Research groups study how a walking robot can relearn to walk after a leg is damaged. We want to supply them with a six-legged walking robot that carries its own computer, camera and battery, and that can be broken on purpose and repaired the same day.

1. Volume: 10 robots a year.
2. Each foot can be placed forwards, sideways and in height. All six legs use the same parts, so one set of spares serves.
3. It walks untethered on level, dry indoor floors at 0.2 m/s or more.
4. It weighs no more than 4 kg ready to walk. Standing with its legs on, it fits a case of 600 x 600 x 250 mm inside.
5. In a stumble, one foot may briefly take the whole weight. Nothing may break or stay bent.
6. It walks for half an hour on an 11.1 V lithium pack, the kind these groups already charge, drawing 65 W on average at most. The pack is changed without opening the body.
7. It carries the groups' computer: 93 x 91 x 20 mm, four M3 threads from below at 74 x 76 mm, 5 V, 8 W, USB.
8. It carries their depth camera, facing forwards: a bar of 178 x 25 mm, 34 mm deep, on a foot of 92 x 38 mm that may be drilled. USB, 5 V, 2.5 W.
9. It knows the angle of every joint at switch-on, without a homing run.
10. A jammed or shorted leg leaves the other five with power.
11. An operator can cut the drives from outside while the computer keeps running.
12. A broken lower leg is replaced with hand tools, with no glue to cure.
13. The maker is a small sheet-metal shop with light machining. It cuts no gears, and the batches are too small for press tools.

---

## What walking and stumbling ask

Three directions per foot mean three driven joints per leg, eighteen in all: an upright hip swing, a level hip lift and a knee parallel to the lift. I plan for 3.2 kg, or 31.4 N.

- **Walking:** three feet stand while three swing. The lone middle foot on its side carries up to about half the weight, 15.7 N, depending on how far out the feet stand.
- **Stumble:** 32 N on one foot. With the thigh level and the shin plumb, the foot is 58 + 86 = 144 mm from the swing axis, so the hip sees 32 x 0.144 = 4.6 N m.
- **Speed:** a stroke of 120 mm in 0.5 s gives 0.24 m/s.

## Four choices that fix the layout

| Choice | Taken | Rejected | Why it loses |
|---|---|---|---|
| Joint drive | Bus servo with gearbox and absolute encoder | Pulse-driven hobby servo; own motor and gears | The first reports no angle; the second needs gears that the shop can't cut |
| Link on its servo | Held on both faces, 41 mm apart: 4.6 / 0.041 = 112 N each | Held on the output only | The shaft is 24 mm long, so its bearings would see at least 190 N |
| Body | Two 2 mm plates, one on each servo flange | One 2 mm plate | Beside the servo cut-out 17.8 mm of width is left: 6 x 4600 / (17.8 x 2²) = 390 MPa, twice the alloy's yield |
| Corner legs | Splayed 45° | All pointing sideways | With hips 120 mm apart and neighbours stepping in opposition by ±60 mm, the legs meet |

With the splay, neighbouring feet have their mid-stroke points 225 and 190 mm apart lengthwise, so their middles stay at least 70 mm apart.

## The stack at the hip

The servo's flange faces are 30 mm apart, and the plates lie on them. The hip fork is 41.1 mm wide inside and sweeps over plates and screw heads. From the middle, 15 + 2 + 2.5 = 19.5 mm is used of 20.55, which leaves 1.05 mm. A 3 mm plate would leave 0.05 mm.

Two equal forks, back to back and turned by 90°, make the hip link. Each reaches 29 mm. Their screws have 2.4 mm holes, so on screws alone two webs could turn by 0.4 / 8 rad, or 7 mm at the sole. Two 2 mm spring pins per joint prevent that.

The thigh is two servos tail to tail in two equal channel frames. The tails end 39.6 mm from their axes, and the webs meet at 43 mm. The 86 mm thigh is therefore close to the shortest these servos allow, which keeps the lift torque down.

## What each joint has to give

The servo stalls at 2.5 N m on 12 V and at 2.3 N m on 11.1 V, where it runs at up to 300°/s unloaded. A fifth of stall, 0.5 N m, is its lasting torque.

| Joint | Gait needs | Result |
|---|---|---|
| Swing | Foot on the floor: at most 240 mm/s at 70 mm radius = 196°/s | 300°/s available; the return stroke peaks higher and is to be tested |
| Lift | 13 N x 47 to 77 mm = 0.6 to 1.0 N m while the foot stands; about 0.5 N m root mean square over the cycle | At the lasting limit, with no margin; to be tested, and the stroke must shorten if it overheats |
| Knee | About 1.05 N m peak, estimated | Under half of stall; to be tested |

The middle feet stand 205 mm from the centre line and the corner feet about 150 mm, so a lone middle foot carries 31.4 x 150 / 355 = 13 N. Its lever about the lift axis is 47 mm with the leg straight out and 77 mm at the rear end of the stroke. With the thigh level the lever is 86 mm, and half the weight then asks 1.35 N m of the lift, so that pose is only for short spells.

## A shin made to be replaced

Two 5 mm ABS plates are screwed straight to the knee's output and idler discs. Four hexagon spacers hold them 41 mm apart. The foot plate's tabs stand dry in slots, and the spacer screws clamp it. Eight screws free one shin plate, which lifts off along the knee axis and releases the foot. Steel sleeves in the knee screws' holes carry the preload, which ABS would lose by creep. The spacer screws have none, so the clamp they keep on the foot has to be worked out.

The rubber shoe is glued and screwed to the foot plate, so a worn foot is changed as one unit.

## Pieces, materials and processes

| Piece | Material | Process and what it asks |
|---|---|---|
| Body plates | Aluminium 5052-H32, 2 mm | Laser; deburred by hand |
| Hip fork | 5052-H32, 2 mm | Laser, four bends; lips and mouth milled, pin holes drilled |
| Thigh frame | 5052-H32, 1.5 mm | Laser, two bends; mouth milled, pin holes drilled |
| Hatch cover, battery tray | 5052-H32, 1.5 mm | Laser; the tray has two bends |
| Nose, shin and foot plates | ABS, 5 mm | Laser; fine holes drilled |
| Spacers | Aluminium 6061-T6, 6 mm hexagon | Sawn, turned, tapped |
| Shoe | EPDM | Moulded; 3.5° draft |
| Battery pad and bumpers | EPDM, 1 mm | Cut from sheet |
| Hub board | FR4, 2 oz copper | Etched and soldered |

Bought in: servos with horn and idler sets, battery, switch, bus adapter, connectors and fasteners.

## Power, leads and the battery bay

A 4 Ah pack holds 44.4 Wh. At 65 W, 80% of that lasts 0.55 h. The pack is strapped to a tray that rises into a 139 x 49 mm bay in the lower plate.

The hub board stands face down on posts over a hatch, so its small plugs and fuses are reached from below. The battery's plug goes in at the left side. Each leg has a 5 A slow fuse. Three stalled servos draw 3 x 1.4 = 4.2 A, so a jam leaves the fuse whole and a short should open it. The plugs bear 3 A for good, so the computer lowers the servos' torque limit when a leg's load passes 2.8 A.

Three-wire leads run from the hub to each hip servo and on from servo to servo. The lead across the hip is 200 mm long, and the ends of travel take up to 184 mm. The nose switch has three positions: all on, computer only, all off.

## Building and repairing it

1. Fit clinch nuts, nose plate, hub and hip servos to the lower plate; plug in the hub and close the hatch.
2. Add the upper plate, then computer and camera, screwed from below through access holes.
3. Build each leg on the bench and slide its open-ended fork over the hip servo. Ten screws hold it.
4. Fit the battery last: one plug and two screws. A change of pack undoes these and the tray's two straps.

## Check against the brief

| Need | Verdict |
|---|---|
| 1, 13 Volume, maker | Met: no press tools, no gears made; the shoe does need a mould, and the hub board a circuit-board maker |
| 2 Foot placement, equal legs | Met: three joints; legs are turned copies |
| 3 Speed | 0.24 m/s by the gait; to be tested |
| 4 Mass | About 3.2 kg, estimated; to be weighed |
| 4 Case | Met: 528 x 508 x 206 mm, thighs level and shins plumb |
| 5 Stumble | To be tested: the fork's peak is estimated at 150 MPa, against a yield of about 190; the ABS shin still needs a sum, and the servo's gears their maker's word |
| 6 Half an hour, 65 W | 0.55 h at 65 W; the draw is to be summed and tested |
| 6 Change of pack | Met: one plug, two screws and two straps, with both plates in place |
| 7, 8 Computer, camera | Met: four screws at 74 x 76 mm, 2.2 A from a 3 A supply; the camera's foot is drilled for two M3 inserts |
| 9 Angles at switch-on | Met: absolute encoders on the outputs |
| 10 Power to other legs | Jam: met, 4.2 A on a 5 A fuse. Short: to be tested, as the leg's fuse must open before the hub's low-voltage cut-off or the pack's 30 A protection acts; if their times don't allow it, each leg needs a faster electronic switch |
| 11 Drive cut-off | Met: the nose switch's middle position |
| 12 Shin repair | Met: eight screws a plate, and spare feet come ready glued |

Weak spots still open:

- With the thigh level, 32 N on one foot asks 2.75 N m of the lift. The servo gives way and the leg sinks; its maker must say whether the gears survive that.
- There are no brakes, so an unpowered leg goes limp. The operator has to lower the body before cutting the drives, and the battery tray must be checked for a sudden drop.
- All legs share one data line. A short there stops communication, though power stays on. The hub board needs a buffer for each leg, which isn't in the model yet.
- The joints' ranges let neighbouring legs meet and let a shin reach a cable loop. The controller has to prevent both.

design.py (build123d, millimetres) builds the pieces and their assembly, and ends with product, the parts list, where each made piece names the folder of its shop programs. Its other words: bodies: what moves as one, the first standing still; joins: how the copies of a body hold; joints: a tree, each at 0 in the pose drawn; cables: drawn only; order: each copy with the way it comes from, and how far; show: about six seconds of the product at work; yearly: how many are made in a year; spec: the ratings, loads, sizes and flows of such a product; drives: what moves each axis; balances: it walks, flies, swims or balances. Part 1 of 2:

FILE: design.py
"""Six-legged damage-adaptive walking robot: eighteen bus servos, a depth camera and a computer on a body of two plates."""

import math
from collections import defaultdict

from build123d import *


# ---------------------------------------------------------------- skeleton; the nose points to -y, the robot's left is +x
CORNER_X, CORNER_Y, MIDDLE_X = 60, 120, 100  # hip axes
SPLAY = 45  # corner legs
COXA, FEMUR, TIBIA = 58, 86, 140  # hip to lift axis, lift to knee axis, knee to sole
HIPS = {
    "front left": (CORNER_X, -CORNER_Y, -SPLAY),
    "middle left": (MIDDLE_X, 0, 0),
    "rear left": (CORNER_X, CORNER_Y, SPLAY),
    "front right": (-CORNER_X, -CORNER_Y, 180 + SPLAY),
    "middle right": (-MIDDLE_X, 0, 180),
    "rear right": (-CORNER_X, CORNER_Y, 180 - SPLAY),
}
# Swing, lift and knee, from the neutral stance: leg straight out, thigh level, shin plumb.
STRIDE = {
    "front left": (39, -22.5, 16),
    "middle left": (-17, 46, -46),
    "rear left": (-4, 49, -45),
    "front right": (-11, 44, -3),
    "middle right": (-15, 28.5, -23),
    "rear right": (-15, 27, 44),
}
STANDS_ON = ("front left", "rear left", "middle right")
TRAVEL = {"swing": (-90, 90), "lift": (-90, 90), "knee": (-50, 130)}

# ---------------------------------------------------------------- fasteners
HEADS = {2: (3.8, 1.5), 2.5: (4.5, 2), 3: (5.5, 2.5)}  # ISO 4762: head, key
NUTS = {2: (4, 1.6), 2.5: (5, 2)}  # ISO 4032: across flats, height
BUTTON_HEAD = (5.7, 1.65, 2)  # ISO 7380 M3: head, height, key
CLINCH_D, CLINCH_H, CLINCH_HOLE, CLINCH_SHANK = 6.3, 1.5, 4.2, 0.9  # self-clinching nut M3
PIN_D, PIN_L, PIN_WALL, PIN_SLOT = 2, 4, 0.4, 0.24  # ISO 8752
PITCH = {2: 0.4, 2.5: 0.45, 3: 0.5}
CLEAR = {2: 2.4, 2.5: 2.9, 3: 3.4}  # ISO 273, medium

# ---------------------------------------------------------------- MX-28 servo; the horn is at +z, the tail at -x
SERVO_NOSE, SERVO_TAIL, SERVO_HALF, SERVO_FACE = 11, -39.6, 17.8, 17.75
CORE_TAIL, CORE_HALF, CORE_NOSE_R = -33, 12, 7
FLANGE_OUT, FLANGE_IN, NUT_SEAT = 15, 10.5, 13.5
NUT_SLOT = (NUTS[2.5][0] - 0.04, NUTS[2.5][1] + 0.1)  # pinches the nut's flats, and has a floor behind it
FIELD_HALF, FIELD_R, FIELD_BEVEL = 11.4, 2, 1.5  # the raised field of the covers
RECESS = 16.2  # floor under horn and idler
SIDE_HOLES = [(x, y) for y in (15, -15) for x in (2.5, -14, -30.5)]
TAIL_X, TAIL_Y = -36.5, 8.5
CASE_BOLTS = [(x, s * y, z) for x, y, z in ((-30, 8.7, -FLANGE_OUT), (7.6, 11, -NUT_SEAT + 0.5)) for s in (1, -1)]
SOCKET_X, SOCKET_Z = -23, -6
SHAFT_D, SHAFT_FOOT, SHAFT_TOP = 8, -4, 20.2
SPLINE_TEETH, SPLINE_TIP, SPLINE_ROOT, SPLINE_PLAY = 24, 6, 5.4, 0.04
WASHER_D, WASHER_T = 16, 0.4
STALL_AMPS = 1.4

# ---------------------------------------------------------------- the MX-28's horn set HN07-N101 and idler set HN07-I101
SPAN = 41  # over horn and idler
DISC_D, DISC_T, DISC_CIRCLE, DISC_ANGLES, DISC_CHAMFER = 22, 3.8, 16, range(0, 360, 45), 0.3
HUB_D, HUB_H = 8, 2
INDEX_R, INDEX_D, INDEX_DEPTH = 3, 0.8, 0.3  # the horn's dot goes over the line on the shaft, the encoder's zero
SPLINE_DEPTH, SPLINE_BORE_DEPTH = 3.7, 4.3
BEARING_BORE, BEARING_D, BEARING_W, INNER_RING_D, OUTER_RING_BORE = 6, 10, 3, 7.2, 8.8  # MR106ZZ
IDLER_BORE = 9  # the shoulder behind the bearing
CAP_D = 7.4  # stands still inside the fork's notch and the shin's bore
CAP_SPIGOT, CAP_SOCKET, CAP_THREAD = 4.6, 15.5, 7  # the socket's floor is measured from the servo's middle
SEAT_D, SPIGOT_D = BEARING_D - 0.005, BEARING_BORE - 0.01  # the outer ring is pressed, the inner slides on

# ---------------------------------------------------------------- Molex 5267 sockets and 5264 plugs
PIN_PITCH, SOCKET_T, SOCKET_H, SOCKET_DEPTH, PLUG_HEAD = 2.5, 4.9, 6, 3.5, 4.5
WIRE_D, WIRE_BEND, TWIST_SPREAD = 1.4, 4.5, 3  # 22 AWG

# ---------------------------------------------------------------- hip fork; it reaches from its servo's axis along +x
FORK_T, FORK_BEND, FORK_W, FORK_REACH = 2, 2, 22, COXA / 2
CHANNEL_PLAY, LEAD_IN = 0.1, 0.6  # forks and frames are so much wider inside than their servo, and chamfered at the mouth
FORK_INSIDE, FORK_LIP = SPAN + CHANNEL_PLAY, 5  # a lip is turned in along each side of the web
FORK_TIP, FORK_TIP_R, FORK_NOTCH = 3.5, 2.5, 8.4
FORK_SCREWS = (-90, -45, 0, 45, 90)  # angles on the horn's circle
FORK_SLOTS, FORK_SLOT = (14, 21), (3, 10)
FORK_SPARE_X, FORK_SPARE_Y, SPARE_D = 18, 7.5, 2.2
WEB_SCREWS = (45, 135, 225, 315)  # on the same circle
FORK_PINS, FRAME_PINS = (0, 90, 180, 270), (0, 180)  # two spring pins set each pair of webs square; crossed forks need four holes
WEB_BORE, WEB_WINDOW_Z, WEB_WINDOW, WEB_SPARE_Z = 8, 13, (4, 3), 16

# ---------------------------------------------------------------- thigh frame, in its servo's coordinates
FRAME_T, FRAME_BEND, FRAME_W, FRAME_TIP, FRAME_TIP_R = 1.5, 1.5, 25, -33.3, 2.5
FRAME_BACK, FRAME_INSIDE = -FEMUR / 2, 2 * FLANGE_OUT + CHANNEL_PLAY

# ---------------------------------------------------------------- shin; x runs from the knee to the foot
SHIN_T = 5
SHIN_EDGE = [(-45.5, 7), (-42.5, 10), (-11, 20), (35, 20), (118, 9.5), (121.5, 6.5)]
SHIN_MIDDLE_WINDOWS = [[(-40, 4.2), (-35.5, 5.5), (-32.3, 0)], [(17.7, 11.7), (36, 0)]]
SHIN_SIDE_WINDOWS = [[(-16.5, 2), (-16.5, 12), (-32, 7), (-28.5, 2)], [(42, 2), (27, 11.5), (92, 4), (92, 2)]]
SHIN_CORNER_R, WINDOW_R, SHIN_BORE = 3, 0.5, 8.3
SHIN_SCREWS = (0, 90, 180, 270)
SLEEVE_D, SLEEVE_BORE, SLEEVE_HOLE = 3, 2.2, 2.95  # under each head a steel sleeve takes the preload off the ABS
SPACERS = [(x, s * y) for x, y in ((51.5, 13.7), (103, 8)) for s in (1, -1)]
SPACER_AF, SPACER_THREAD, SPACER_DRILL = 6, 8, 10.5
TAB_X, TAB_L, TAB_PLAY = 111, 12, 0.3
FOOT_TOP, FOOT_SHOULDER = 101, SHIN_EDGE[-1][0]
FOOT_WINDOW = [(108, 6), (108, 12.5), (111.5, 16), (120, 16), (131.5, 2.2), (112, 2.2)]
FOOT_SCREWS = [(x, s * y) for x, y in ((124, 15), (132.5, 4.5)) for s in (1, -1)]
SHOE_W, SOLE_R = 9, 8  # at the toe
SHOE_WALL, SHOE_DRAFT = 2.5, 3.5

# ---------------------------------------------------------------- body
PLATE_T, PLATE_GAP = 2, 2 * FLANGE_OUT
ARM_HALF, ARM_END, ARM_R = 20.5, 16.5, 10
WAIST_HALF, NOTCH_R, FLANK_R, WAIST_R = 44.5, 41, 50, 28
CUTOUT_PLAY, RELIEF_D = 0.2, 3
NOSE_Y, NOSE_W, NOSE_T, NOSE_TAB, NOSE_TAB_X, NOSE_GRID = -97, 36, 5, 10, 13, 8
SWITCH_D, SWITCH_HOLE, SWITCH_BUSH, SWITCH_CASE, SWITCH_PIVOT = 6, 6.2, 9, (13.2, 12.2, 9.7), 6.9
LEVER_L, LEVER_TILT, TERMINAL_PITCH, TERMINAL_L = 11, 12.5, (4.7, 4.8), 4.2
SWITCH_WASHER_D, SWITCH_WASHER_T = 12, 0.6
TOOTHED_D, TOOTHED_T = 10, 0.5  # the lock washer behind the plate

CAMERA_Y, CAMERA_BAR, CAMERA_DEPTH, CAMERA_AXIS = -25, (178, 25), 34, 36.5
CAMERA_FOOT, CAMERA_NECK = (92, 38, 5.5), (20, 13)
CAMERA_SEAM, SEAM_W = 7, 0.4  # between the front mask and the shell
LOBE_X, LOBE_L, LOBE_RISE = 47.5, 83, 4
WINDOW_X, WINDOW, WINDOW_DEPTH, GLASS_T = 33, (45.5, 20.5), 2, 1.2
PROJECTOR_X, LENS_X, LENS_D, LENS_DEPTH = -28, (20, 47), 16, 5
MICROPHONE_X, MICROPHONE_DROP, MICROPHONE_D = 74, 4, 5.5
MICROPHONE_BOSS, MICROPHONE_PORT = 3.4, 1.4
CAMERA_SCREW_X, INSERT, ACCESS_D = 30, (4, 4), 8  # the foot is drilled for two brass inserts
FERRITE_D, FERRITE_L, FERRITE_AT, USB_CABLE_D = 11, 28, (-32, 22), 3.5

COMPUTER_Y, COMPUTER, COMPUTER_R, COMPUTER_WALL = 40.5, (93, 91, 20), 3, 1.2
TROUGH_TOP, TROUGH_FOOT, TROUGH_DEPTH = 29, 25, 6.5
RIB_COUNT, RIB_PITCH, RIB_T = 13, 3.8, 1.6
VENT_COUNT, VENT_PITCH, VENT = 13, 4.4, (1.3, 6.5)
COMPUTER_SCREWS = [(x, y) for x in (37, -37) for y in (38, -38)]
DECK_SCREWS = [(x, COMPUTER_Y + y) for x, y in COMPUTER_SCREWS] + [(s * CAMERA_SCREW_X, CAMERA_Y) for s in (1, -1)]
PORT_Z, ADAPTER_PORT, CAMERA_PORT, SUPPLY_PORT, JACKS = 11.5, 27.5, 8.5, 29, (-16.5, -7.5)
USB_SHELL = (12, 4.5, 9)  # USB-A: width, height, length inside the port
USB_GRIP, ADAPTER = (15, 8, 20), (14, 6, 23)
BARREL, BARREL_GRIP = (5.5, 9), (8, 16)  # DC plug 5.5 x 2.1

# ---------------------------------------------------------------- battery, strapped to a tray that goes up into a bay in the lower plate
BATTERY_Y, BATTERY, BATTERY_R, BATTERY_PLAY = 30, (43, 132, 25), 3, 1
BATTERY_LEAD_Z, LEAD_NOTCH = 20, 12  # the leads leave the pack's left side so high, and rise through a notch at the camera's screw
PAD, PAD_T, BUMPER, BUMPER_Z = (42, 132), 1, (43, 15), 10.5  # rubber covers the tray wherever it faces the pouch
STRAP_W, STRAP_T, STRAP_PLAY, STRAP_PITCH = 20, 1.5, (1, 2), 64
TRAY_W, TRAY_T, TRAY_BEND, TRAY_R, TRAY_WALL = 58, 1.5, 1.5, 3, (45, 18)
TRAY_INSIDE = BATTERY[1] + BATTERY_PLAY + 2 * PAD_T
TRAY_SCREW_X, TRAY_EAR = 34, 16
TRAY_SCREWS = [(TRAY_SCREW_X, 0), (-TRAY_SCREW_X, 0)]
BAY_PLAY, BAY_R = (3, 1), 3  # over the straps, and over the tray's walls
BAY = (BATTERY[0] + 2 * STRAP_T + BAY_PLAY[0], TRAY_INSIDE + 2 * TRAY_T + BAY_PLAY[1])
FEED_TIE, CABLE_TIE, TIE_HEAD, TIE_SPAN, TIE_SLOT = (35, 62), (2.5, 1), (4.7, 5, 3.6), 7, (2, 3.5)

# ---------------------------------------------------------------- hub board, about its own middle; it hangs face down, its +y to the nose
BOARD_Y, BOARD, BOARD_R, BOARD_HOLE_D = -63, (80, 42, 1.6), 3, 3.2
POST_AF, POST_H, POST_THREAD = 5.5, 25, 8
BOARD_HOLES = [(x, y) for x in (35.5, -35.5) for y in (17, -17)]
HATCH, HATCH_R, COVER, COVER_R = (62, 38), 5, (85, 45, 1.5), 3  # plugs and fuse are reached from below
COVER_SCREWS, COVER_HOLE_D = [(37, 0), (-37, 0)], 6.5
BUS_Y, BUS_PITCH = 7, 7
BUS_X = {"adapter": 3, "front left": 2, "middle left": 1, "rear left": 0, "rear right": -1, "middle right": -2, "front right": -3}
SWITCH_SOCKET, SUPPLY_SOCKET = (-19, -15), (-27, BUS_Y)
INLET_Y, INLET_BACK, INLET, INLET_DEPTH, INLET_PITCH, INLET_GRIP = -5, 28, (15, 15.6, 8.4), 7.5, 7.2, 8.5  # XT60
INLET_PINS, INLET_PIN_D, INLET_HOLE = 1.4, 2.5, 2.7  # the pins bend down so far behind its back
BATTERY_WIRE_D, SUPPLY_WIRE_D = 3.4, 1.9  # 14 AWG; 22 AWG, the thickest that the Molex contact takes

TIE_D, TIE_SPREAD, TIE_TAIL = 1.2, 3.6, 13

UP = (Align.CENTER, Align.CENTER, Align.MIN)
DOWN = (Align.CENTER, Align.CENTER, Align.MAX)


def on_circle(angles):
    return [(DISC_CIRCLE / 2 * math.cos(math.radians(a)), DISC_CIRCLE / 2 * math.sin(math.radians(a))) for a in angles]


def both_sides(half):
    """An outline that is symmetric about the x axis, from its half at +y."""
    return half + [(x, -y) for x, y in reversed(half) if y]


def spline_outline(play=0.0):
    """The servo's 24-tooth serration."""
    corners = [((SPLINE_ROOT if k % 2 else SPLINE_TIP) / 2 - play / 2, math.pi * k / SPLINE_TEETH) for k in range(2 * SPLINE_TEETH)]
    return [(r * math.cos(a), r * math.sin(a)) for r, a in corners]


# ================================================================ made pieces
def body_outline():
    """Both plates: six arms joined by a notch at each end and two waists on each side. The servos' raised fields stand in the cut-outs."""
    arm = Pos(CORNER_X, CORNER_Y) * Rot(0, 0, SPLAY)
    inner, outer = ((arm * Pos(ARM_END, s * ARM_HALF)).position for s in (1, -1))
    slope = math.tan(math.radians(SPLAY))
    quarter = [
        (MIDDLE_X + ARM_END, ARM_HALF, ARM_R),
        (WAIST_HALF, ARM_HALF, WAIST_R),
        (WAIST_HALF, outer.Y - (outer.X - WAIST_HALF) * slope, FLANK_R),
        (outer.X, outer.Y, ARM_R),
        (inner.X, inner.Y, ARM_R),
        (0, inner.Y - inner.X * slope, NOTCH_R),
    ]
    half = quarter + [(-x, y, r) for x, y, r in reversed(quarter[:-1])]
    corners = half + [(-x, -y, r) for x, y, r in half]
    cut_half, cut_tail = FIELD_HALF + CUTOUT_PLAY, CORE_TAIL - CUTOUT_PLAY
    with BuildSketch() as plate:
        Polygon(*[(x, y) for x, y, _ in corners], align=None)
        for x, y, r in corners:
            fillet(plate.vertices().sort_by_distance((x, y, 0))[0], r)
        with Locations(*[Location((x, y), heading) for x, y, heading in HIPS.values()]):
            Circle(cut_half, mode=Mode.SUBTRACT)
            Rectangle(-cut_tail, 2 * cut_half, align=(Align.MAX, Align.CENTER), mode=Mode.SUBTRACT)
            with Locations(*[(cut_tail + RELIEF_D / 6, s * (cut_half - RELIEF_D / 4)) for s in (1, -1)]):
                Circle(RELIEF_D / 2, mode=Mode.SUBTRACT)
            with Locations(*SIDE_HOLES):
                Circle(CLEAR[2.5] / 2, mode=Mode.SUBTRACT)
        with Locations((NOSE_TAB_X, NOSE_Y), (-NOSE_TAB_X, NOSE_Y)):
            Rectangle(NOSE_TAB + 2 * TAB_PLAY, NOSE_T + TAB_PLAY, mode=Mode.SUBTRACT)
    return plate.sketch


def make_upper_plate():
    with BuildPart() as plate:
        extrude(body_outline(), amount=PLATE_T, dir=(0, 0, 1))
        with Locations(*DECK_SCREWS):
            Hole(CLEAR[3] / 2)
    return plate.part


def make_lower_plate():
    with BuildPart() as plate:
        extrude(body_outline(), amount=PLATE_T, dir=(0, 0, 1))
        with Locations(*DECK_SCREWS):
            Hole(ACCESS_D / 2)  # camera and computer come off through these with the body closed
        with BuildSketch():  # the hub's hatch, the battery's bay, and slots for ties
            with Locations((0, BOARD_Y)):
                RectangleRounded(*HATCH, HATCH_R)
                with Locations(*BOARD_HOLES):
                    Circle(CLEAR[3] / 2)
                with Locations(*COVER_SCREWS):
                    Circle(CLINCH_HOLE / 2)
            with Locations((0, BATTERY_Y)):
                RectangleRounded(*BAY, BAY_R)
                with Locations(*TRAY_SCREWS):
                    Circle(CLINCH_HOLE / 2)
            with Locations((0, CAMERA_Y)):
                SlotOverall(2 * CAMERA_SCREW_X + ACCESS_D + 1, LEAD_NOTCH)
            with Locations((FEED_TIE[0], FEED_TIE[1]), (-FEED_TIE[0], FEED_TIE[1])):
                with GridLocations(TIE_SPAN, 1, 2, 1):
                    RectangleRounded(*TIE_SLOT, 0.5)
        extrude(amount=PLATE_T, mode=Mode.SUBTRACT)
    return plate.part


def make_hatch_cover():
    """Its four large holes go over the heads of the posts' screws."""
    with BuildPart() as cover:
        with BuildSketch():
            RectangleRounded(*COVER[:2], COVER_R)
        extrude(amount=COVER[2])
        with Locations(*BOARD_HOLES):
            Hole(COVER_HOLE_D / 2)
        with Locations(*COVER_SCREWS):
            Hole(CLEAR[3] / 2)
    return cover.part


NOSE_HOLES = [(i * NOSE_GRID, k * NOSE_GRID) for i in (-1, 0, 1) for k in (-1, 0, 1) if i or k]


def make_nose_plate():
    with BuildPart() as plate:
        with BuildSketch():
            Rectangle(NOSE_W, PLATE_GAP - TAB_PLAY)
            with Locations((NOSE_TAB_X, 0), (-NOSE_TAB_X, 0)):
                Rectangle(NOSE_TAB, PLATE_GAP + 2 * PLATE_T)
        extrude(amount=NOSE_T)
        Hole(SWITCH_HOLE / 2)
        with Locations(*NOSE_HOLES):
            Hole(SPARE_D / 2)
    return plate.part


def channel(back, tip, inside, thickness, radius):
    """The section of a bent U that opens toward -x."""
    with BuildSketch() as section:
        with Locations((back, 0)):
            Rectangle(back - tip, inside + 2 * thickness, align=(Align.MAX, Align.CENTER))
        fillet(section.vertices().group_by(Axis.X)[-1], radius + thickness)
        with Locations((back - thickness, 0)):
            RectangleRounded(2 * (back - tip), inside, radius, align=(Align.MAX, Align.CENTER), mode=Mode.SUBTRACT)
    return section.sketch


def mouth(tip, inside):
    """The wedge that chamfers the inner edges of a channel's two tips."""
    with BuildSketch(Plane.XZ) as wedge:
        Polygon(*both_sides([(tip + LEAD_IN + 1, inside / 2 - 1), (tip - 1, inside / 2 + LEAD_IN + 1)]), align=None)
    return wedge.sketch


def fork_arm_cuts():
    with BuildSketch() as cuts:
        with Locations((-FORK_TIP, 0)):
            SlotCenterToCenter(2 * FORK_TIP, FORK_NOTCH)  # slides over the horn's hub
        with Locations(*on_circle(FORK_SCREWS)):
            Circle(CLEAR[2] / 2)
        with Locations(*[(x, 0) for x in FORK_SLOTS]):
            RectangleRounded(*FORK_SLOT, 0.6)
        with Locations((FORK_SPARE_X, FORK_SPARE_Y), (FORK_SPARE_X, -FORK_SPARE_Y)):
            Circle(SPARE_D / 2)
    return cuts.sketch


def fork_web_cuts():
    with BuildSketch() as cuts:
        Circle(WEB_BORE / 2)
        with Locations(*on_circle(WEB_SCREWS)):
            Circle(CLEAR[2] / 2)
        with Locations((0, WEB_WINDOW_Z), (0, -WEB_WINDOW_Z)):
            RectangleRounded(*WEB_WINDOW, 0.6)
    return cuts.sketch


WEB_SPARES = [(y, z) for y in (FORK_SPARE_Y, -FORK_SPARE_Y) for z in (WEB_SPARE_Z, -WEB_SPARE_Z)]


def make_hip_fork():
    section, lips = channel(FORK_REACH, -FORK_TIP, FORK_INSIDE, FORK_T, FORK_BEND), channel(FORK_REACH, FORK_REACH - 2 * FORK_LIP, FORK_W + 2 * FORK_BEND, FORK_T, FORK_BEND)
    arm_cuts, web_cuts, wedge = fork_arm_cuts(), fork_web_cuts(), mouth(-FORK_TIP, FORK_INSIDE)
    with BuildPart() as fork:
        extrude(lips, amount=FORK_INSIDE / 2 - FORK_BEND, both=True)
        split(bisect_by=Plane.YZ.offset(FORK_REACH - FORK_LIP))
        extrude(Plane.XZ * section, amount=FORK_W / 2, both=True)
        extrude(arm_cuts, amount=SPAN, both=True, mode=Mode.SUBTRACT)
        extrude(Plane.YZ.offset(FORK_REACH) * web_cuts, amount=FORK_T, both=True, mode=Mode.SUBTRACT)
        with BuildSketch(Plane.YZ.offset(FORK_REACH)):
            with Locations(*WEB_SPARES):
                Circle(SPARE_D / 2)
            with Locations(*on_circle(FORK_PINS)):
                Circle(PIN_D / 2)
        extrude(amount=-FORK_T, mode=Mode.SUBTRACT)
        fillet(fork.edges().filter_by(Axis.Z).group_by(Axis.X)[0], FORK_TIP_R)
        extrude(wedge, amount=FORK_W, both=True, mode=Mode.SUBTRACT)
    return fork.part


def make_thigh_frame():
    """Its origin is the middle of its back; its legs reach along -x over the servo's tail flanges."""
    section, wedge = channel(0, FRAME_BACK - FRAME_TIP, FRAME_INSIDE, FRAME_T, FRAME_BEND), mouth(FRAME_BACK - FRAME_TIP, FRAME_INSIDE)
    with BuildPart() as frame:
        extrude(Plane.XZ * section, amount=FRAME_W / 2, both=True)
        fillet(frame.edges().filter_by(Axis.Z).group_by(Axis.X)[0], FRAME_TIP_R)
        extrude(wedge, amount=FRAME_W, both=True, mode=Mode.SUBTRACT)
        with Locations((FRAME_BACK - TAIL_X, TAIL_Y), (FRAME_BACK - TAIL_X, -TAIL_Y)):
            Hole(CLEAR[2.5] / 2)
        with BuildSketch(Plane.YZ):
            Circle(WEB_BORE / 2)
            with Locations(*on_circle(WEB_SCREWS)):
                Circle(CLEAR[2] / 2)
            with Locations(*on_circle(FRAME_PINS)):
                Circle(PIN_D / 2)
        extrude(amount=-FRAME_T, mode=Mode.SUBTRACT)
    return frame.part


def make_shin_plate():
    with BuildPart() as plate:
        with BuildSketch() as outline:
            Polygon(*reversed(both_sides(SHIN_EDGE)), align=None)
            fillet(outline.vertices(), SHIN_CORNER_R)
        extrude(amount=SHIN_T)
        with BuildSketch() as windows:
            for half in SHIN_MIDDLE_WINDOWS:
                Polygon(*both_sides(half), align=None)
            for window in SHIN_SIDE_WINDOWS:
                for s in (1, -1):
                    Polygon(*[(x, s * y) for x, y in window], align=None)
            fillet(windows.vertices(), WINDOW_R)
            with Locations((TAB_X, 0)):
                Rectangle(TAB_L + TAB_PLAY, SHIN_T + TAB_PLAY)
        extrude(amount=SHIN_T, both=True, mode=Mode.SUBTRACT)
        Hole(SHIN_BORE / 2)
        with Locations(*on_circle(SHIN_SCREWS)):
            Hole(SLEEVE_HOLE / 2)
        with Locations(*SPACERS):
            Hole(CLEAR[3] / 2)
    return plate.part


def toe(inset):
    """The vee of the foot, so far inside the shoe's outer face: from the shin plates' ends to a round sole."""
    centre, heel = Vector(TIBIA - SOLE_R, 0), Vector(FOOT_SHOULDER, SPAN / 2 + SHIN_T)
    lean = math.atan2(heel.Y, heel.X - centre.X) - math.acos(SOLE_R / (heel - centre).length)
    touch = centre + Vector(math.cos(lean), math.sin(lean)) * (SOLE_R - inset)
    top = heel.Y - inset / math.sin(lean)
    with BuildSketch() as vee:
        with BuildLine():
            Polyline((touch.X, -touch.Y), (FOOT_SHOULDER, -top), (FOOT_SHOULDER, top), (touch.X, touch.Y))
            ThreePointArc((touch.X, touch.Y), (TIBIA - inset, 0), (touch.X, -touch.Y))
        make_face()
    return vee.sketch


def make_foot_plate():
    """Its tabs stand dry in the shin plates' slots. It is as wide as the spacers are long, so that their screws clamp it; its shoulders bear on the plates' ends."""
    tip = toe(SHOE_WALL)
    with BuildPart() as plate:
        with BuildSketch() as outline:
            with Locations((FOOT_TOP, 0)):
                Rectangle(FOOT_SHOULDER - FOOT_TOP, SPAN, align=(Align.MIN, Align.CENTER))
            with Locations((TAB_X, 0)):
                Rectangle(TAB_L, SPAN + 2 * SHIN_T)
            ends = outline.vertices().group_by(Axis.Y)
            chamfer(ends[0] + ends[-1], LEAD_IN)
            add(tip)
        extrude(amount=SHIN_T)
        with BuildSketch() as windows:
            for s in (1, -1):
                Polygon(*[(x, s * y) for x, y in FOOT_WINDOW], align=None)
            fillet(windows.vertices(), WINDOW_R)
        extrude(amount=SHIN_T, both=True, mode=Mode.SUBTRACT)
        with Locations(*FOOT_SCREWS):
            Hole(2 / 2)  # M2
    return plate.part


def shoe_valley():
    with BuildSketch() as valley:
        Polygon(*reversed(both_sides(FOOT_WINDOW[3:5])), align=None)
    return valley.sketch


def shoe_flank(x):
    """Half the shoe's width at x: it widens from the toe by the mould's draft."""
    return SHOE_W / 2 + (TIBIA - x) * math.tan(math.radians(SHOE_DRAFT))


def shoe_envelope():
    outside = toe(0)
    with BuildPart() as envelope:
        extrude(outside, amount=SHOE_W, both=True)
        with BuildSketch(Plane.XZ):
            Polygon(*both_sides([(x, shoe_flank(x)) for x in (TIBIA, FOOT_SHOULDER)]), align=None)
        extrude(amount=SPAN, both=True, mode=Mode.INTERSECT)
    return envelope.part


def make_foot_shoe():
    """A rubber vee whose groove takes the foot plate's edge; four screws keep its glued flanks from peeling."""
    envelope, groove, valley = shoe_envelope(), toe(SHOE_WALL), shoe_valley()
    with BuildPart() as shoe:
        add(envelope)
        extrude(groove, amount=SHIN_T / 2, both=True, mode=Mode.SUBTRACT)
        extrude(valley, amount=SHOE_W, both=True, mode=Mode.SUBTRACT)
        with Locations(*FOOT_SCREWS):
            Hole(SPARE_D / 2)
    return shoe.part


def make_shin_spacer():
    with BuildPart() as spacer:
        with BuildSketch():
            RegularPolygon(SPACER_AF / 2, 6, major_radius=False)
        extrude(amount=SPAN / 2)
        with Locations((0, 0, SPAN / 2)):
            Hole(3 / 2, SPACER_THREAD)  # M3
            Hole((3 - PITCH[3]) / 2, SPACER_DRILL)
        mirror(about=Plane.XY)
    return spacer.part


def tray_floor():
    """It is wider than the bay, and has an ear for each screw."""
    with BuildSketch() as floor:
        RectangleRounded(TRAY_W, TRAY_INSIDE - 2 * (TRAY_BEND + TRAY_T), TRAY_R)
        SlotOverall(2 * TRAY_SCREW_X + TRAY_EAR, TRAY_EAR)
    return floor.sketch


def tray_cuts():
    with BuildSketch() as cuts:
        with GridLocations(BATTERY[0] + STRAP_T, STRAP_PITCH, 2, 2):
            RectangleRounded(STRAP_T + STRAP_PLAY[0], STRAP_W + STRAP_PLAY[1], 0.5)
        with Locations(*TRAY_SCREWS):
            Circle(CLEAR[3] / 2)
    return cuts.sketch


def make_battery_tray():
    """Its two walls stop the pack lengthwise and pilot the tray in the bay; their round tips lead it in. z = 0 is its underside."""
    section, floor, cuts = channel(0, -TRAY_WALL[1], TRAY_INSIDE, TRAY_T, TRAY_BEND), tray_floor(), tray_cuts()
    with BuildPart() as tray:
        extrude(Plane.YZ.rotated((-90, 0, 0)) * section, amount=TRAY_WALL[0] / 2, both=True)
        fillet(tray.edges().filter_by(Axis.Y).group_by(Axis.Z)[-1], TRAY_R)
        extrude(floor, amount=TRAY_T)
        extrude(cuts, amount=TRAY_T, mode=Mode.SUBTRACT)
    return tray.part


def make_battery_pad():
    with BuildPart() as pad:
        with BuildSketch():
            RectangleRounded(*PAD, 1)
        extrude(amount=PAD_T)
    return pad.part


def make_battery_bumper():
    with BuildPart() as bumper:
        with BuildSketch():
            RectangleRounded(*BUMPER, TRAY_R)
        extrude(amount=PAD_T)
    return bumper.part


def make_hub_board():
    with BuildPart() as board:
        with BuildSketch():
            RectangleRounded(BOARD[0], BOARD[1], BOARD_R)
            with Locations(*BOARD_HOLES):
                Circle(BOARD_HOLE_D / 2, mode=Mode.SUBTRACT)
            with Locations(*[(INLET_BACK - INLET_PINS, INLET_Y + s * INLET_PITCH / 2) for s in (1, -1)]):
                Circle(INLET_HOLE / 2, mode=Mode.SUBTRACT)
        extrude(amount=BOARD[2])
    return board.part


# ================================================================ bought pieces
def make_servo_case():
    flange = [(SERVO_NOSE, 11), (5.5, SERVO_HALF), (-34, SERVO_HALF), (SERVO_TAIL, CORE_HALF)]
    with BuildPart() as case:
        with BuildSketch() as core:
            with Locations((SERVO_NOSE, 0)):
                Rectangle(SERVO_NOSE - CORE_TAIL, 2 * CORE_HALF, align=(Align.MAX, Align.CENTER))
            fillet(core.vertices().group_by(Axis.X)[-1], CORE_NOSE_R)
        extrude(amount=FLANGE_IN)
        with BuildSketch(Plane.XY.offset(FLANGE_IN)) as rim:
            Polygon(*both_sides(flange), align=None)
            fillet(rim.vertices(), 3)
        extrude(amount=FLANGE_OUT - FLANGE_IN)
        with BuildSketch(Plane.XY.offset(NUT_SEAT)):  # slots for the nuts
            for s in (1, -1):
                with Locations(*[(x, s * (CORE_HALF + 4)) for x, _ in SIDE_HOLES[:3]]):
                    Rectangle(NUT_SLOT[0], 8)
                with Locations((CORE_TAIL - 4, s * TAIL_Y)):
                    Rectangle(7.2, NUT_SLOT[0])
        extrude(amount=-NUT_SLOT[1], mode=Mode.SUBTRACT)
        with BuildSketch(Plane.XY.offset(NUT_SEAT)):  # open pockets between them; a plug's wires rise into the rear ones
            with Locations(*[((a[0] + b[0]) / 2, s * (CORE_HALF + 4)) for a, b in zip(SIDE_HOLES[:2], SIDE_HOLES[1:]) for s in (1, -1)]):
                Rectangle(9, 8)
        extrude(amount=FLANGE_IN - NUT_SEAT, mode=Mode.SUBTRACT)
        with BuildSketch(Plane.XY.offset(FLANGE_OUT)) as field:
            Rectangle(-CORE_TAIL, 2 * FIELD_HALF, align=(Align.MAX, Align.CENTER))
            fillet(field.vertices().group_by(Axis.X)[0], FIELD_R)
            Circle(SERVO_NOSE)
        extrude(amount=SERVO_FACE - FLANGE_OUT)
        chamfer(case.edges().group_by(Axis.Z)[-1].filter_by_position(Axis.X, CORE_TAIL - 1, -5), FIELD_BEVEL)
        with Locations((0, 0, RECESS)):
            Cylinder(DISC_D / 2 + 0.6, 5, align=UP, mode=Mode.SUBTRACT)
        with Locations(*SIDE_HOLES, (TAIL_X, TAIL_Y), (TAIL_X, -TAIL_Y)):
            Hole(2.7 / 2)
        with BuildSketch(Plane.XY.offset(8)):  # seam between the middle case and its cover
            add(core.sketch_local)
            offset(amount=-0.3, mode=Mode.SUBTRACT)
        extrude(amount=0.3, mode=Mode.SUBTRACT)
        mirror(about=Plane.XY)
        with Locations((0, 0, SHAFT_FOOT - 0.1)):
            Cylinder(SHAFT_D / 2 + 0.02, 30, align=UP, mode=Mode.SUBTRACT)
        with Locations((0, 0, -RECESS)):  # boss under the idler's bearing
            Cylinder(INNER_RING_D / 2, SPAN / 2 - BEARING_W - RECESS, align=DOWN)
        with Locations((0, 0, -CAP_SOCKET)):
            Cylinder(BEARING_BORE / 2 + 0.02, CAP_SPIGOT, align=DOWN, mode=Mode.SUBTRACT)
            Cylinder(2.5 / 2, CAP_THREAD, align=UP, mode=Mode.SUBTRACT)
        with Locations(*CASE_BOLTS[:2]):
            Box(6.4, 5.8, 5, align=DOWN, mode=Mode.SUBTRACT)
        with Locations(*CASE_BOLTS[2:]):
            Cylinder(1.9, 2, align=DOWN, mode=Mode.SUBTRACT)
    return case.part


def make_servo_shaft():
    with BuildPart() as shaft:
        with Locations((0, 0, SHAFT_FOOT)):
            Cylinder(SHAFT_D / 2, SPAN / 2 - DISC_T - SHAFT_FOOT, align=UP)
        with BuildSketch(Plane.XY.offset(SHAFT_TOP)):
            Polygon(*spline_outline(SPLINE_PLAY), align=None)
        extrude(amount=SPAN / 2 - DISC_T - SHAFT_TOP)
        with Locations((0, 0, SHAFT_TOP)):
            Hole(2.5 / 2, 8)
            Box(SPLINE_TIP / 2, INDEX_D / 2, INDEX_DEPTH, align=(Align.MIN, Align.CENTER, Align.MAX), mode=Mode.SUBTRACT)
    return shaft.part


def disc():
    """Horn and idler have the same rim and eight M2 holes. z = 0 is the face toward the servo."""
    with BuildPart() as blank:
        Cylinder(DISC_D / 2, DISC_T, align=UP)
        chamfer(blank.edges().group_by(Axis.Z)[-1], DISC_CHAMFER)
        with Locations(*on_circle(DISC_ANGLES)):
            Hole(2 / 2)
    return blank.part


def make_horn():
    blank = disc()
    with BuildPart() as horn:
        add(blank)
        Cylinder(HUB_D / 2, DISC_T + HUB_H, align=UP)
        chamfer(horn.edges().group_by(Axis.Z)[-1], DISC_CHAMFER)
        Cylinder(SPLINE_ROOT / 2, SPLINE_BORE_DEPTH, align=UP, mode=Mode.SUBTRACT)
        with BuildSketch():
            Polygon(*spline_outline(), align=None)
        extrude(amount=SPLINE_DEPTH, mode=Mode.SUBTRACT)
        Hole(CLEAR[2.5] / 2)
        with Locations((INDEX_R, 0, DISC_T + HUB_H)):
            Cylinder(INDEX_D / 2, INDEX_DEPTH, align=DOWN, mode=Mode.SUBTRACT)
    return horn.part


def make_idler():
    blank = disc()
    with BuildPart() as idler:
        add(blank)
        with Locations((0, 0, DISC_T)):
            CounterBoreHole(IDLER_BORE / 2, SEAT_D / 2, BEARING_W)  # seat of the MR106 bearing
        chamfer(idler.edges(Select.LAST).group_by(Axis.Z)[-1], DISC_CHAMFER)
    return idler.part


def make_idler_cap():
    """The idler's axle: its spigot carries the bearing and stands in the servo's back. z = 0 bears on the inner ring."""
    with BuildPart() as cap:
        Cylinder(CAP_D / 2, HUB_H, align=UP)
        Cylinder(SPIGOT_D / 2, CAP_SPIGOT, align=DOWN)
        chamfer(cap.edges().group_by(Axis.Z)[0] + cap.edges().group_by(Axis.Z)[-1], DISC_CHAMFER)
        Hole(CLEAR[2.5] / 2)
    return cap.part


def make_servo_bolts():
    """The heads of the four bolts that close the case."""
    with BuildPart() as bolts:
        with Locations(*CASE_BOLTS):
            Cylinder(1.75, 1.8, align=DOWN)
            with Locations((0, 0, -1.8)):
                Box(2.2, 0.6, 1.6, mode=Mode.SUBTRACT)
                Box(0.6, 2.2, 1.6, mode=Mode.SUBTRACT)
    return bolts.part


def make_socket(pins=3):
    """Stands on z = 0 and opens upward; a slot at +y keys the plug."""
    width = PIN_PITCH * pins + 2.4
    with BuildPart() as socket:
        Box(width, SOCKET_T, SOCKET_H, align=UP)
        with Locations((0, 0, SOCKET_H)):
            Box(width - 1.6, SOCKET_T - 1.6, SOCKET_DEPTH, align=DOWN, mode=Mode.SUBTRACT)
            with Locations((0, SOCKET_T / 2)):
                Box(1.6, 2, SOCKET_DEPTH, align=DOWN, mode=Mode.SUBTRACT)
    return socket.part


def make_plug(pins=3):
    """In its socket's coordinates."""
    width = PIN_PITCH * pins + 2.4
    with BuildPart() as plug:
        with Locations((0, 0, SOCKET_H)):
            Box(width - 1.7, SOCKET_T - 1.7, SOCKET_DEPTH, align=DOWN)
            with Locations((0, SOCKET_T / 2 - 0.6)):
                Box(1.5, 1, SOCKET_DEPTH, align=DOWN)
            Box(width - 0.8, SOCKET_T - 0.6, PLUG_HEAD, align=UP)
        with Locations((0, 0, SOCKET_H + PLUG_HEAD)):
            Box(width + 0.4, SOCKET_T - 0.2, 1.2, align=DOWN)
    return plug.part


def flank(side):
    """Place of the socket in the servo's flank at +y or -y."""
    return Location((SOCKET_X, side * (CORE_HALF + SOCKET_T / 2), SOCKET_Z), (0, 0, 90 + 90 * side))


def make_servo_sockets():
    socket = make_socket()
    with BuildPart() as pair:
        with Locations(flank(1), flank(-1)):
            add(socket)
    return pair.part


def make_ring(outside, bore, height):
    with BuildPart() as ring:
        Cylinder(outside / 2, height, align=UP)
        Hole(bore / 2)
    return ring.part


def make_cap_screw(d, length):
    head, key = HEADS[d]
    with BuildPart() as screw:
        Cylinder(head / 2, d, align=UP)
        chamfer(screw.edges().group_by(Axis.Z)[-1], d / 10)
        Cylinder(d / 2, length, align=DOWN)
        with BuildSketch(Plane.XY.offset(d)):
            RegularPolygon(key / 2, 6, major_radius=False)
        extrude(amount=-0.55 * d, mode=Mode.SUBTRACT)
    return screw.part


def make_nut(d, across, height):
    with BuildPart() as nut:
        with BuildSketch():
            RegularPolygon(across / 2, 6, major_radius=False)
            Circle(d / 2, mode=Mode.SUBTRACT)
        extrude(amount=height)
    return nut.part


def make_button_screw(length):
    """ISO 7380 M3."""
    head, height, key = BUTTON_HEAD
    with BuildPart() as screw:
        with BuildSketch(Plane.XZ):
            with BuildLine():
                Polyline((0.6 * key, height), (0, height), (0, -length), (3 / 2, -length), (3 / 2, 0), (head / 2, 0), (head / 2, 0.25))
                RadiusArc((head / 2, 0.25), (0.6 * key, height), -0.6 * head)
            make_face()
        revolve(axis=Axis.Z)
        with BuildSketch(Plane.XY.offset(height)):
            RegularPolygon(key / 2, 6, major_radius=False)
        extrude(amount=-1.1, mode=Mode.SUBTRACT)
    return screw.part


def make_clinch_nut():
    with BuildPart() as nut:
        Cylinder(CLINCH_D / 2, CLINCH_H, align=UP)
        Cylinder(CLINCH_HOLE / 2, CLINCH_SHANK, align=DOWN)
        Hole(3 / 2)
    return nut.part


def make_board_post():
    with BuildPart() as standoff:
        Cylinder(0.59 * POST_AF, POST_H, align=UP)
        chamfer(standoff.edges().filter_by(GeomType.CIRCLE), 0.08 * POST_AF)  # turned ends, which cut the hexagon's corners
        with BuildSketch():
            RegularPolygon(POST_AF / 2, 6, major_radius=False, rotation=30)
        extrude(amount=POST_H, mode=Mode.INTERSECT)
        with Locations((0, 0, 0), (0, 0, POST_H - POST_THREAD)):
            Cylinder(3 / 2, POST_THREAD, align=UP, mode=Mode.SUBTRACT)
    return standoff.part


def make_web_pin():
    """Drawn as it sits in its hole; free, it is 0.3 larger."""
    with BuildPart() as pin:
        Cylinder(PIN_D / 2, PIN_L)
        chamfer(pin.edges().filter_by(GeomType.CIRCLE), PIN_WALL / 2)
        Hole(PIN_D / 2 - PIN_WALL)
        Box(PIN_SLOT, PIN_D, PIN_L, align=(Align.CENTER, Align.MAX, Align.CENTER), mode=Mode.SUBTRACT)
    return pin.part


def make_insert():
    with BuildPart() as insert:
        Cylinder(INSERT[0] / 2, INSERT[1], align=DOWN)
        Hole(3 / 2)
    return insert.part


def make_switch_bush():
    with BuildPart() as bush:
        Box(*SWITCH_CASE[:2], 0.6, align=DOWN)
        Cylinder(SWITCH_D / 2, SWITCH_BUSH, align=UP)
        chamfer(bush.edges().group_by(Axis.Z)[-1], 0.4)
        with Locations((0, 0, SWITCH_BUSH)):
            Hole(2.2, 4.3)
    return bush.part


def make_switch_case():
    with BuildPart() as case:
        with Locations((0, 0, -0.6)):
            Box(SWITCH_CASE[0] - 0.4, SWITCH_CASE[1] - 0.4, SWITCH_CASE[2] - 0.6, align=DOWN)
        with Locations((0, 0, -SWITCH_CASE[2])):
            with GridLocations(*TERMINAL_PITCH, 3, 2):
                Box(0.8, 2, TERMINAL_L, align=DOWN)
    return case.part


def make_switch_lever():
    with BuildPart() as lever:
        Sphere(2.15)
        Cone(1, 1.5, LEVER_L, align=UP)
        with Locations((0, 0, LEVER_L)):
            Sphere(1.55)
    return lever.part


def camera_front(depth=0.0):
    """A plane parallel to the camera's face, so far behind it; its normal points forward."""
    return Plane((0, depth - CAMERA_DEPTH / 2, CAMERA_AXIS), x_dir=(1, 0, 0), z_dir=(0, -1, 0))


def make_camera_housing():
    """Bar, hinged neck and foot. The origin is the middle of the foot's underside."""
    with BuildPart() as lobes:
        with BuildSketch(camera_front(LOBE_RISE)):
            with Locations((LOBE_X, 0), (-LOBE_X, 0)):
                SlotOverall(LOBE_L, CAMERA_BAR[1])
        extrude(amount=LOBE_RISE)
        fillet(lobes.edges().group_by(Axis.Y)[0], 1.8)
    with BuildPart() as foot:
        with BuildSketch():
            SlotOverall(*CAMERA_FOOT[:2])
        extrude(amount=CAMERA_FOOT[2])
        fillet(foot.edges().group_by(Axis.Z)[-1], 4)
        with BuildSketch(Plane.XY.offset(CAMERA_FOOT[2])):
            RectangleRounded(CAMERA_NECK[0] + 4, CAMERA_NECK[1] + 12, 2)
        with BuildSketch(Plane.XY.offset(CAMERA_FOOT[2] + 3.5)):
            RectangleRounded(*CAMERA_NECK, 2)
        loft()
        with BuildSketch():
            RectangleRounded(*CAMERA_NECK, 2)
        extrude(amount=CAMERA_AXIS - 10)
        with Locations(Location((0, 0, 16), (0, 90, 0))):  # tilt hinge
            Cylinder(7, CAMERA_NECK[0] + 2)
            Cylinder(3, CAMERA_NECK[0] + 4)
        with Locations(*[(x, y, 17) for x in (4.5, -4.5) for y in (7, -7)]):
            Box(0.6, 3, 14, mode=Mode.SUBTRACT)
        with Locations((CAMERA_SCREW_X, 0), (-CAMERA_SCREW_X, 0)):
            Cylinder(INSERT[0] / 2, INSERT[1] + 0.6, align=UP, mode=Mode.SUBTRACT)
    with BuildPart() as camera:
        with BuildSketch(camera_front(LOBE_RISE)):
            SlotOverall(*CAMERA_BAR)
        extrude(amount=LOBE_RISE - CAMERA_DEPTH)
        fillet(camera.edges().group_by(Axis.Y)[-1], 7)
        with BuildSketch(camera_front(CAMERA_SEAM)):
            SlotOverall(CAMERA_BAR[0] + 2, CAMERA_BAR[1] + 2)
            SlotOverall(CAMERA_BAR[0] - 2 * SEAM_W, CAMERA_BAR[1] - 2 * SEAM_W, mode=Mode.SUBTRACT)
        extrude(amount=SEAM_W, mode=Mode.SUBTRACT)
        add([lobes.part, foot.part])
        with BuildSketch(camera_front()):
            with Locations((WINDOW_X, 0), (-WINDOW_X, 0)):
                SlotOverall(*WINDOW)
            with Locations((MICROPHONE_X, -MICROPHONE_DROP), (-MICROPHONE_X, -MICROPHONE_DROP)):
                Circle(MICROPHONE_D / 2)
                Circle(MICROPHONE_BOSS / 2, mode=Mode.SUBTRACT)
                Circle(MICROPHONE_PORT / 2)
        extrude(amount=-WINDOW_DEPTH, mode=Mode.SUBTRACT)
        with BuildSketch(camera_front()):
            with Locations(*[(x, 0) for x in (PROJECTOR_X, *LENS_X)]):
                Circle(LENS_D / 2)
        extrude(amount=-WINDOW_DEPTH - LENS_DEPTH, mode=Mode.SUBTRACT)
        with Locations(camera_front(CAMERA_DEPTH)):  # cable outlet
            Cylinder(3, 4, align=DOWN)
    return camera.part


def make_camera_windows():
    with BuildPart() as windows:
        with BuildSketch(camera_front(WINDOW_DEPTH)):
            with Locations((WINDOW_X, 0), (-WINDOW_X, 0)):
                SlotOverall(*WINDOW)
            with Locations(*[(x, 0) for x in (PROJECTOR_X, *LENS_X)]):
                Circle(LENS_D / 2, mode=Mode.SUBTRACT)
        extrude(amount=GLASS_T)
    return windows.part


def make_lens(eye):
    """A conical shade round a domed lens of that diameter."""
    with BuildPart() as lens:
        with BuildSketch(Plane.XZ):
            with BuildLine():
                Polyline((0, 3.5), (0, 0), (LENS_D / 2, 0), (LENS_D / 2, LENS_DEPTH), (LENS_D / 2 - 0.8, LENS_DEPTH), (eye / 2, 2.5))
                RadiusArc((eye / 2, 2.5), (0, 3.5), -(eye**2 / 8 + 0.5))
            make_face()
        revolve(axis=Axis.Z)
    return lens.part

def computer_shell(drop):
    """The case's outside, with its top so much lower."""
    top, floor = COMPUTER[2] - drop, COMPUTER[2] - TROUGH_DEPTH - drop
    with BuildPart() as shell:
        with BuildSketch():
            RectangleRounded(*COMPUTER[:2], COMPUTER_R)
        extrude(amount=top)
        with BuildSketch(Plane.XZ):
            Polygon((-TROUGH_FOOT, floor), (TROUGH_FOOT, floor), (TROUGH_TOP, top), (-TROUGH_TOP, top), align=None)
        extrude(amount=COMPUTER[1], both=True, mode=Mode.SUBTRACT)
    return shell.part


def computer_tray():
    shell = computer_shell(COMPUTER_WALL)
    with BuildPart() as tray:
        add(shell)
        with Locations((0, 0, COMPUTER_WALL)):
            Box(COMPUTER[0], COMPUTER[1] - 2 * COMPUTER_R, COMPUTER[2], align=UP, mode=Mode.SUBTRACT)
    return tray.part


def make_computer_base():
    """The bright tray that forms floor, front and back."""
    tray = computer_tray()
    with BuildPart() as base:
        add(tray)
        with BuildSketch(Plane.XZ):
            with Locations((0, 7)):
                with GridLocations(VENT_PITCH, 1, VENT_COUNT, 1):
                    Rectangle(*VENT)
        extrude(amount=COMPUTER[1], both=True, mode=Mode.SUBTRACT)
        with Locations(*COMPUTER_SCREWS):
            Hole(CLEAR[3] / 2)
    return base.part


def port(side, y):
    """A place on the computer's left or right wall; z points out of it."""
    return Plane((side * COMPUTER[0] / 2, y, PORT_Z), x_dir=(0, 1, 0), z_dir=(side, 0, 0)).location


def make_computer_cover():
    """The ribbed black lid with the side walls and their ports."""
    shell, tray = computer_shell(0), computer_tray()
    with BuildPart() as cover:
        add(shell)
        add(tray, mode=Mode.SUBTRACT)
        with Locations((0, 0, COMPUTER[2] - TROUGH_DEPTH)):
            with GridLocations(RIB_PITCH, 1, RIB_COUNT, 1):
                Box(RIB_T, COMPUTER[1], TROUGH_DEPTH - 0.5, align=UP)
        with Locations(*COMPUTER_SCREWS):
            Cylinder(3 / 2, 9, align=UP, mode=Mode.SUBTRACT)
        with Locations(port(1, ADAPTER_PORT) * Rot(0, 0, 90), port(-1, CAMERA_PORT)):
            Box(USB_SHELL[0] + 0.1, USB_SHELL[1] + 0.1, USB_SHELL[2], align=DOWN, mode=Mode.SUBTRACT)
        with Locations(port(1, -22)):  # network
            Box(12, 9, 10, align=DOWN, mode=Mode.SUBTRACT)
        with Locations(port(1, 2)):  # display
            Box(14, 4.5, 8, align=DOWN, mode=Mode.SUBTRACT)
        with Locations(*[port(-1, y) for y in JACKS]):
            Cylinder(1.8, 10, align=DOWN, mode=Mode.SUBTRACT)
        with Locations(port(-1, SUPPLY_PORT)):
            Cylinder(BARREL[0] / 2 + 0.05, BARREL[1], align=DOWN, mode=Mode.SUBTRACT)
    return cover.part


def make_computer_bolts():
    with BuildPart() as bolts:
        with Locations(*[(x, y, COMPUTER[2]) for x, y in COMPUTER_SCREWS]):
            Cone(3.5, 2.5, 1.4, align=UP)
            with Locations((0, 0, 1.4)):
                Box(3, 0.7, 1.6, mode=Mode.SUBTRACT)
                Box(0.7, 3, 1.6, mode=Mode.SUBTRACT)
    return bolts.part


def make_usb_plug():
    with BuildPart() as plug:
        with BuildSketch():
            RectangleRounded(*USB_GRIP[:2], 2.5)
        extrude(amount=USB_GRIP[2])
        fillet(plug.edges().group_by(Axis.Z)[-1], 2)
        with Locations((0, 0, USB_GRIP[2])):
            Cone(3.2, 2.4, 8, align=UP)
        Box(*USB_SHELL, align=DOWN)
    return plug.part


def make_bus_adapter():
    with BuildPart() as adapter:
        with BuildSketch():
            RectangleRounded(*ADAPTER[:2], 2)
        extrude(amount=ADAPTER[2])
        Box(*USB_SHELL, align=DOWN)
    return adapter.part


def make_supply_plug():
    with BuildPart() as plug:
        Cylinder(BARREL_GRIP[0] / 2, BARREL_GRIP[1], align=UP)
        fillet(plug.edges().group_by(Axis.Z)[-1], 1)
        Cylinder(BARREL[0] / 2, BARREL[1], align=DOWN)
    return plug.part


def make_ferrite():
    with BuildPart() as ferrite:
        Cylinder(FERRITE_D / 2, FERRITE_L)
        fillet(ferrite.edges().filter_by(GeomType.CIRCLE), 2)
        Hole(USB_CABLE_D / 2)
    return ferrite.part


def make_battery():
    with BuildPart() as battery:
        Box(*BATTERY, align=UP)
        fillet(battery.edges(), BATTERY_R)
    return battery.part


def make_battery_strap():
    """Round the battery and its tray; z = 0 is the tray's underside."""
    high = TRAY_T + PAD_T + BATTERY[2]
    with BuildPart() as strap:
        with BuildSketch(Plane.XZ) as loop:
            Rectangle(BATTERY[0], high, align=(Align.CENTER, Align.MIN))
            fillet(loop.vertices().group_by(Axis.Y)[-1], BATTERY_R)
            inside = loop.sketch_local
            offset(amount=STRAP_T)
            add(inside, mode=Mode.SUBTRACT)
        extrude(amount=STRAP_W / 2, both=True)
    return strap.part


def make_cable_tie():
    """Through two slots of the lower plate and over a lead; z = 0 is the plate's upper face."""
    width, thick = CABLE_TIE
    with BuildPart() as tie:
        with BuildSketch(Plane.XZ):
            with Locations((0, (WIRE_D + 0.2 - PLATE_T) / 2)):
                RectangleRounded(TIE_SPAN + thick, PLATE_T + WIRE_D + 0.2 + 2 * thick, thick)
                Rectangle(TIE_SPAN - thick, PLATE_T + WIRE_D + 0.2, mode=Mode.SUBTRACT)
        extrude(amount=width / 2, both=True)
        with Locations((TIE_SPAN / 2 + TIE_HEAD[0] / 2 - thick / 2, 0, 0)):
            Box(*TIE_HEAD, align=UP)
    return tie.part


def inlet_key(play):
    """The XT60's mating outline: two corners are cut off, so that it goes in one way only."""
    with BuildSketch(Plane.YZ) as key:
        Rectangle(INLET[1] - 2 - play, INLET[2] - 2 - play)
        chamfer(key.vertices().group_by(Axis.X)[0], 2)
    return key.sketch


def make_battery_inlet():
    """The origin is the middle of its mouth, which opens toward +x."""
    key = inlet_key(0)
    with BuildPart() as inlet:
        Box(*INLET, align=(Align.MAX, Align.CENTER, Align.CENTER))
        extrude(key, amount=INLET_DEPTH, dir=(-1, 0, 0), mode=Mode.SUBTRACT)
        with Locations(*[(-INLET[0] - INLET_PINS, s * INLET_PITCH / 2, 0) for s in (1, -1)]):
            Cylinder(INLET_PIN_D / 2, INLET[2] / 2 + BOARD[2] + 1, align=DOWN)
            Box(2 * INLET_PINS + 0.4, INLET_PIN_D + 0.4, INLET_PIN_D)
    return inlet.part


def make_battery_plug():
    key = inlet_key(0.1)
    with BuildPart() as plug:
        Box(INLET_GRIP, *INLET[1:], align=(Align.MIN, Align.CENTER, Align.CENTER))
        fillet(plug.edges().filter_by(Axis.X), 1.5)
        extrude(key, amount=INLET_DEPTH, dir=(-1, 0, 0))
    return plug.part


def make_twist_tie():
    """Threaded aslant through both slots of a fork's arm and twisted over the lead. z = 0 is the arm's outer face."""
    half = math.hypot((FORK_SLOTS[1] - FORK_SLOTS[0]) / 2, TIE_SPREAD)
    low, high = -FORK_T - TIE_D / 2, WIRE_D + 0.4 + TIE_D / 2
    with BuildPart() as tie:
        with BuildSketch(Plane.XZ):
            with Locations((0, (low + high) / 2)):
                RectangleRounded(2 * half + TIE_D, high - low + TIE_D, TIE_D + 0.3)
                RectangleRounded(2 * half - TIE_D, high - low - TIE_D, 0.3, mode=Mode.SUBTRACT)
        extrude(amount=TIE_D / 2, both=True)
        with Locations(Location((half - 2, 0, high), (0, 72, 0))):
            Cylinder(0.9, TIE_TAIL, align=UP)
    return tie.part


# ================================================================ frames
def point(frame, x=0.0, y=0.0, z=0.0):
    return [round(v, 3) for v in (frame * Pos(x, y, z)).position]


def way(frame, x, y, z):
    return [round(v, 6) for v in ((frame * Pos(x, y, z)).position - frame.position).normalized()]


def across(x_dir):
    """A servo's frame in a link's: the horn points to the link's -y."""
    return Plane((0, 0, 0), x_dir=x_dir, z_dir=(0, -1, 0)).location


def leg_frames(leg, angles, body=Location()):
    """Frames of the hip servo, the hip link, the thigh and the shin; in each, x points outward and z up."""
    x, y, heading = HIPS[leg]
    hip = body * Pos(x, y, 0) * Rot(0, 0, heading)
    coxa = hip * Rot(0, 0, angles[0])
    femur = coxa * Pos(COXA, 0, 0) * Rot(0, -angles[1], 0)
    return hip, coxa, femur, femur * Pos(FEMUR, 0, 0) * Rot(0, -angles[2], 0)


def lowest(shin, up):
    """The point of the shoe's round sole that meets a floor with this normal."""
    shin = Plane(shin)
    down = (shin.x_dir * up.dot(shin.x_dir) - up).normalized()
    return shin.origin - shin.z_dir * (TIBIA - SOLE_R) + down * SOLE_R - shin.x_dir * math.copysign(SHOE_W / 2, up.dot(shin.x_dir))


def stance():
    """The body's place when the three standing feet are on the floor."""
    shins, up = [leg_frames(leg, STRIDE[leg])[3] for leg in STANDS_ON], Vector(0, 0, 1)
    for _ in range(4):
        a, b, c = (lowest(shin, up) for shin in shins)
        up = (b - a).cross(c - a).normalized()
    return Plane(up * up.dot(a), x_dir=Vector(1, 0, 0) - up * up.X, z_dir=up).location.inverse()


BODY = stance()
DECK, KEEL = BODY * Pos(0, 0, PLATE_GAP / 2 + PLATE_T), BODY * Pos(0, 0, -PLATE_GAP / 2 - PLATE_T)
FLIP = Rot(180, 0, 0)
HUB = BODY * Pos(0, BOARD_Y, POST_H - PLATE_GAP / 2) * FLIP  # the board's fitted face
TRAY = KEEL * Pos(0, BATTERY_Y, -TRAY_T)
CAMERA, CASE = DECK * Pos(0, CAMERA_Y, 0), DECK * Pos(0, COMPUTER_Y, 0)
SWITCH = BODY * Pos(0, NOSE_Y + NOSE_T / 2, 0) * across((-1, 0, 0))
TOGGLE_SEAT = SWITCH * Pos(0, 0, -TOOTHED_T)
INLET_MOUTH = HUB * Pos(INLET_BACK + INLET[0], INLET_Y, INLET[2] / 2)
ADAPTER_SOCKET = CASE * port(1, ADAPTER_PORT) * Rot(0, 0, 90) * Pos(0, 0, ADAPTER[2])
FERRITE = DECK * Pos(*FERRITE_AT, COMPUTER[2] + FERRITE_D / 2) * Rot(0, -90, 0)
BUS_SOCKETS = {name: HUB * Pos(k * BUS_PITCH, BUS_Y, 0) * Rot(0, 0, 90) for name, k in BUS_X.items()}
SMALL_SOCKETS = {"Four-pin": HUB * Pos(*SWITCH_SOCKET, 0), "Two-pin": HUB * Pos(*SUPPLY_SOCKET, 0) * Rot(0, 0, 90)}

# ================================================================ copies, joints and order of assembly
PLACES, BODIES = defaultdict(list), {"body": []}
JOINS, JOINTS, DRIVES = [], [], []


def copy(piece, body, place):
    PLACES[piece].append(place)
    name = f"{piece}-{len(PLACES[piece])}"
    BODIES.setdefault(body, []).append(name)
    return name


def put(copies, frame=None, direction=(0, 0, 1), travel=15):
    return {"put": copies, "from": way(frame, *direction), "travel": travel} if frame else {"put": copies}


def group(name, steps, frame=None, direction=(0, 0, 1), travel=15):
    """Built aside, then put in as one."""
    return [{"group": name, "steps": steps}, put(["@" + name], frame, direction, travel)]


def screws(piece, body, face, spots, z):
    """Screws whose heads bear at height z in this frame."""
    return put([copy(piece, body, face * Pos(x, y, z)) for x, y in spots], face)


def servo(joint, case, output, fixed, driven):
    """Steps that fit out one servo. case and output: its two frames; fixed and driven: the bodies that they belong to."""
    unit = [copy(piece, fixed, case) for piece in ("Servo case", "Servo bolts", "Servo sockets")] + [copy("Servo shaft", driven, output)]
    back = output * FLIP
    idler = copy("Idler", driven, back * Pos(0, 0, SPAN / 2 - DISC_T))
    outer = copy("Idler bearing outer ring", driven, back * Pos(0, 0, SPAN / 2 - BEARING_W))
    inner = copy("Idler bearing inner ring", fixed, case * FLIP * Pos(0, 0, SPAN / 2 - BEARING_W))
    cap = copy("Idler cap", fixed, case * FLIP * Pos(0, 0, SPAN / 2))
    JOINS.append([outer, idler, "press"])
    # Stall torque 2.5 N m and 55 rpm at 12 V, a charged pack (2.3 and 50 at 11.1 V); a fifth of stall is the lasting torque.
    DRIVES.append({"joint": joint, "by": [unit[0], unit[3]], "rated": 0.5, "peak": 2.5, "speed": 330, "brake": False})
    return [
        put(unit),
        put([copy("Thrust washer", fixed, case * Pos(0, 0, RECESS))], case),
        put([copy("Horn", driven, output * Pos(0, 0, SPAN / 2 - DISC_T))], case),
        screws("Horn centre screw, thread lock", driven, output, [(0, 0)], SPAN / 2 + HUB_H),
        *group(f"{joint} idler", [put([idler]), put([outer, inner], back), put([cap], back)], back),
        screws("Idler cap screw, nylon patch", fixed, case * FLIP, [(0, 0)], SPAN / 2 + HUB_H),
    ]
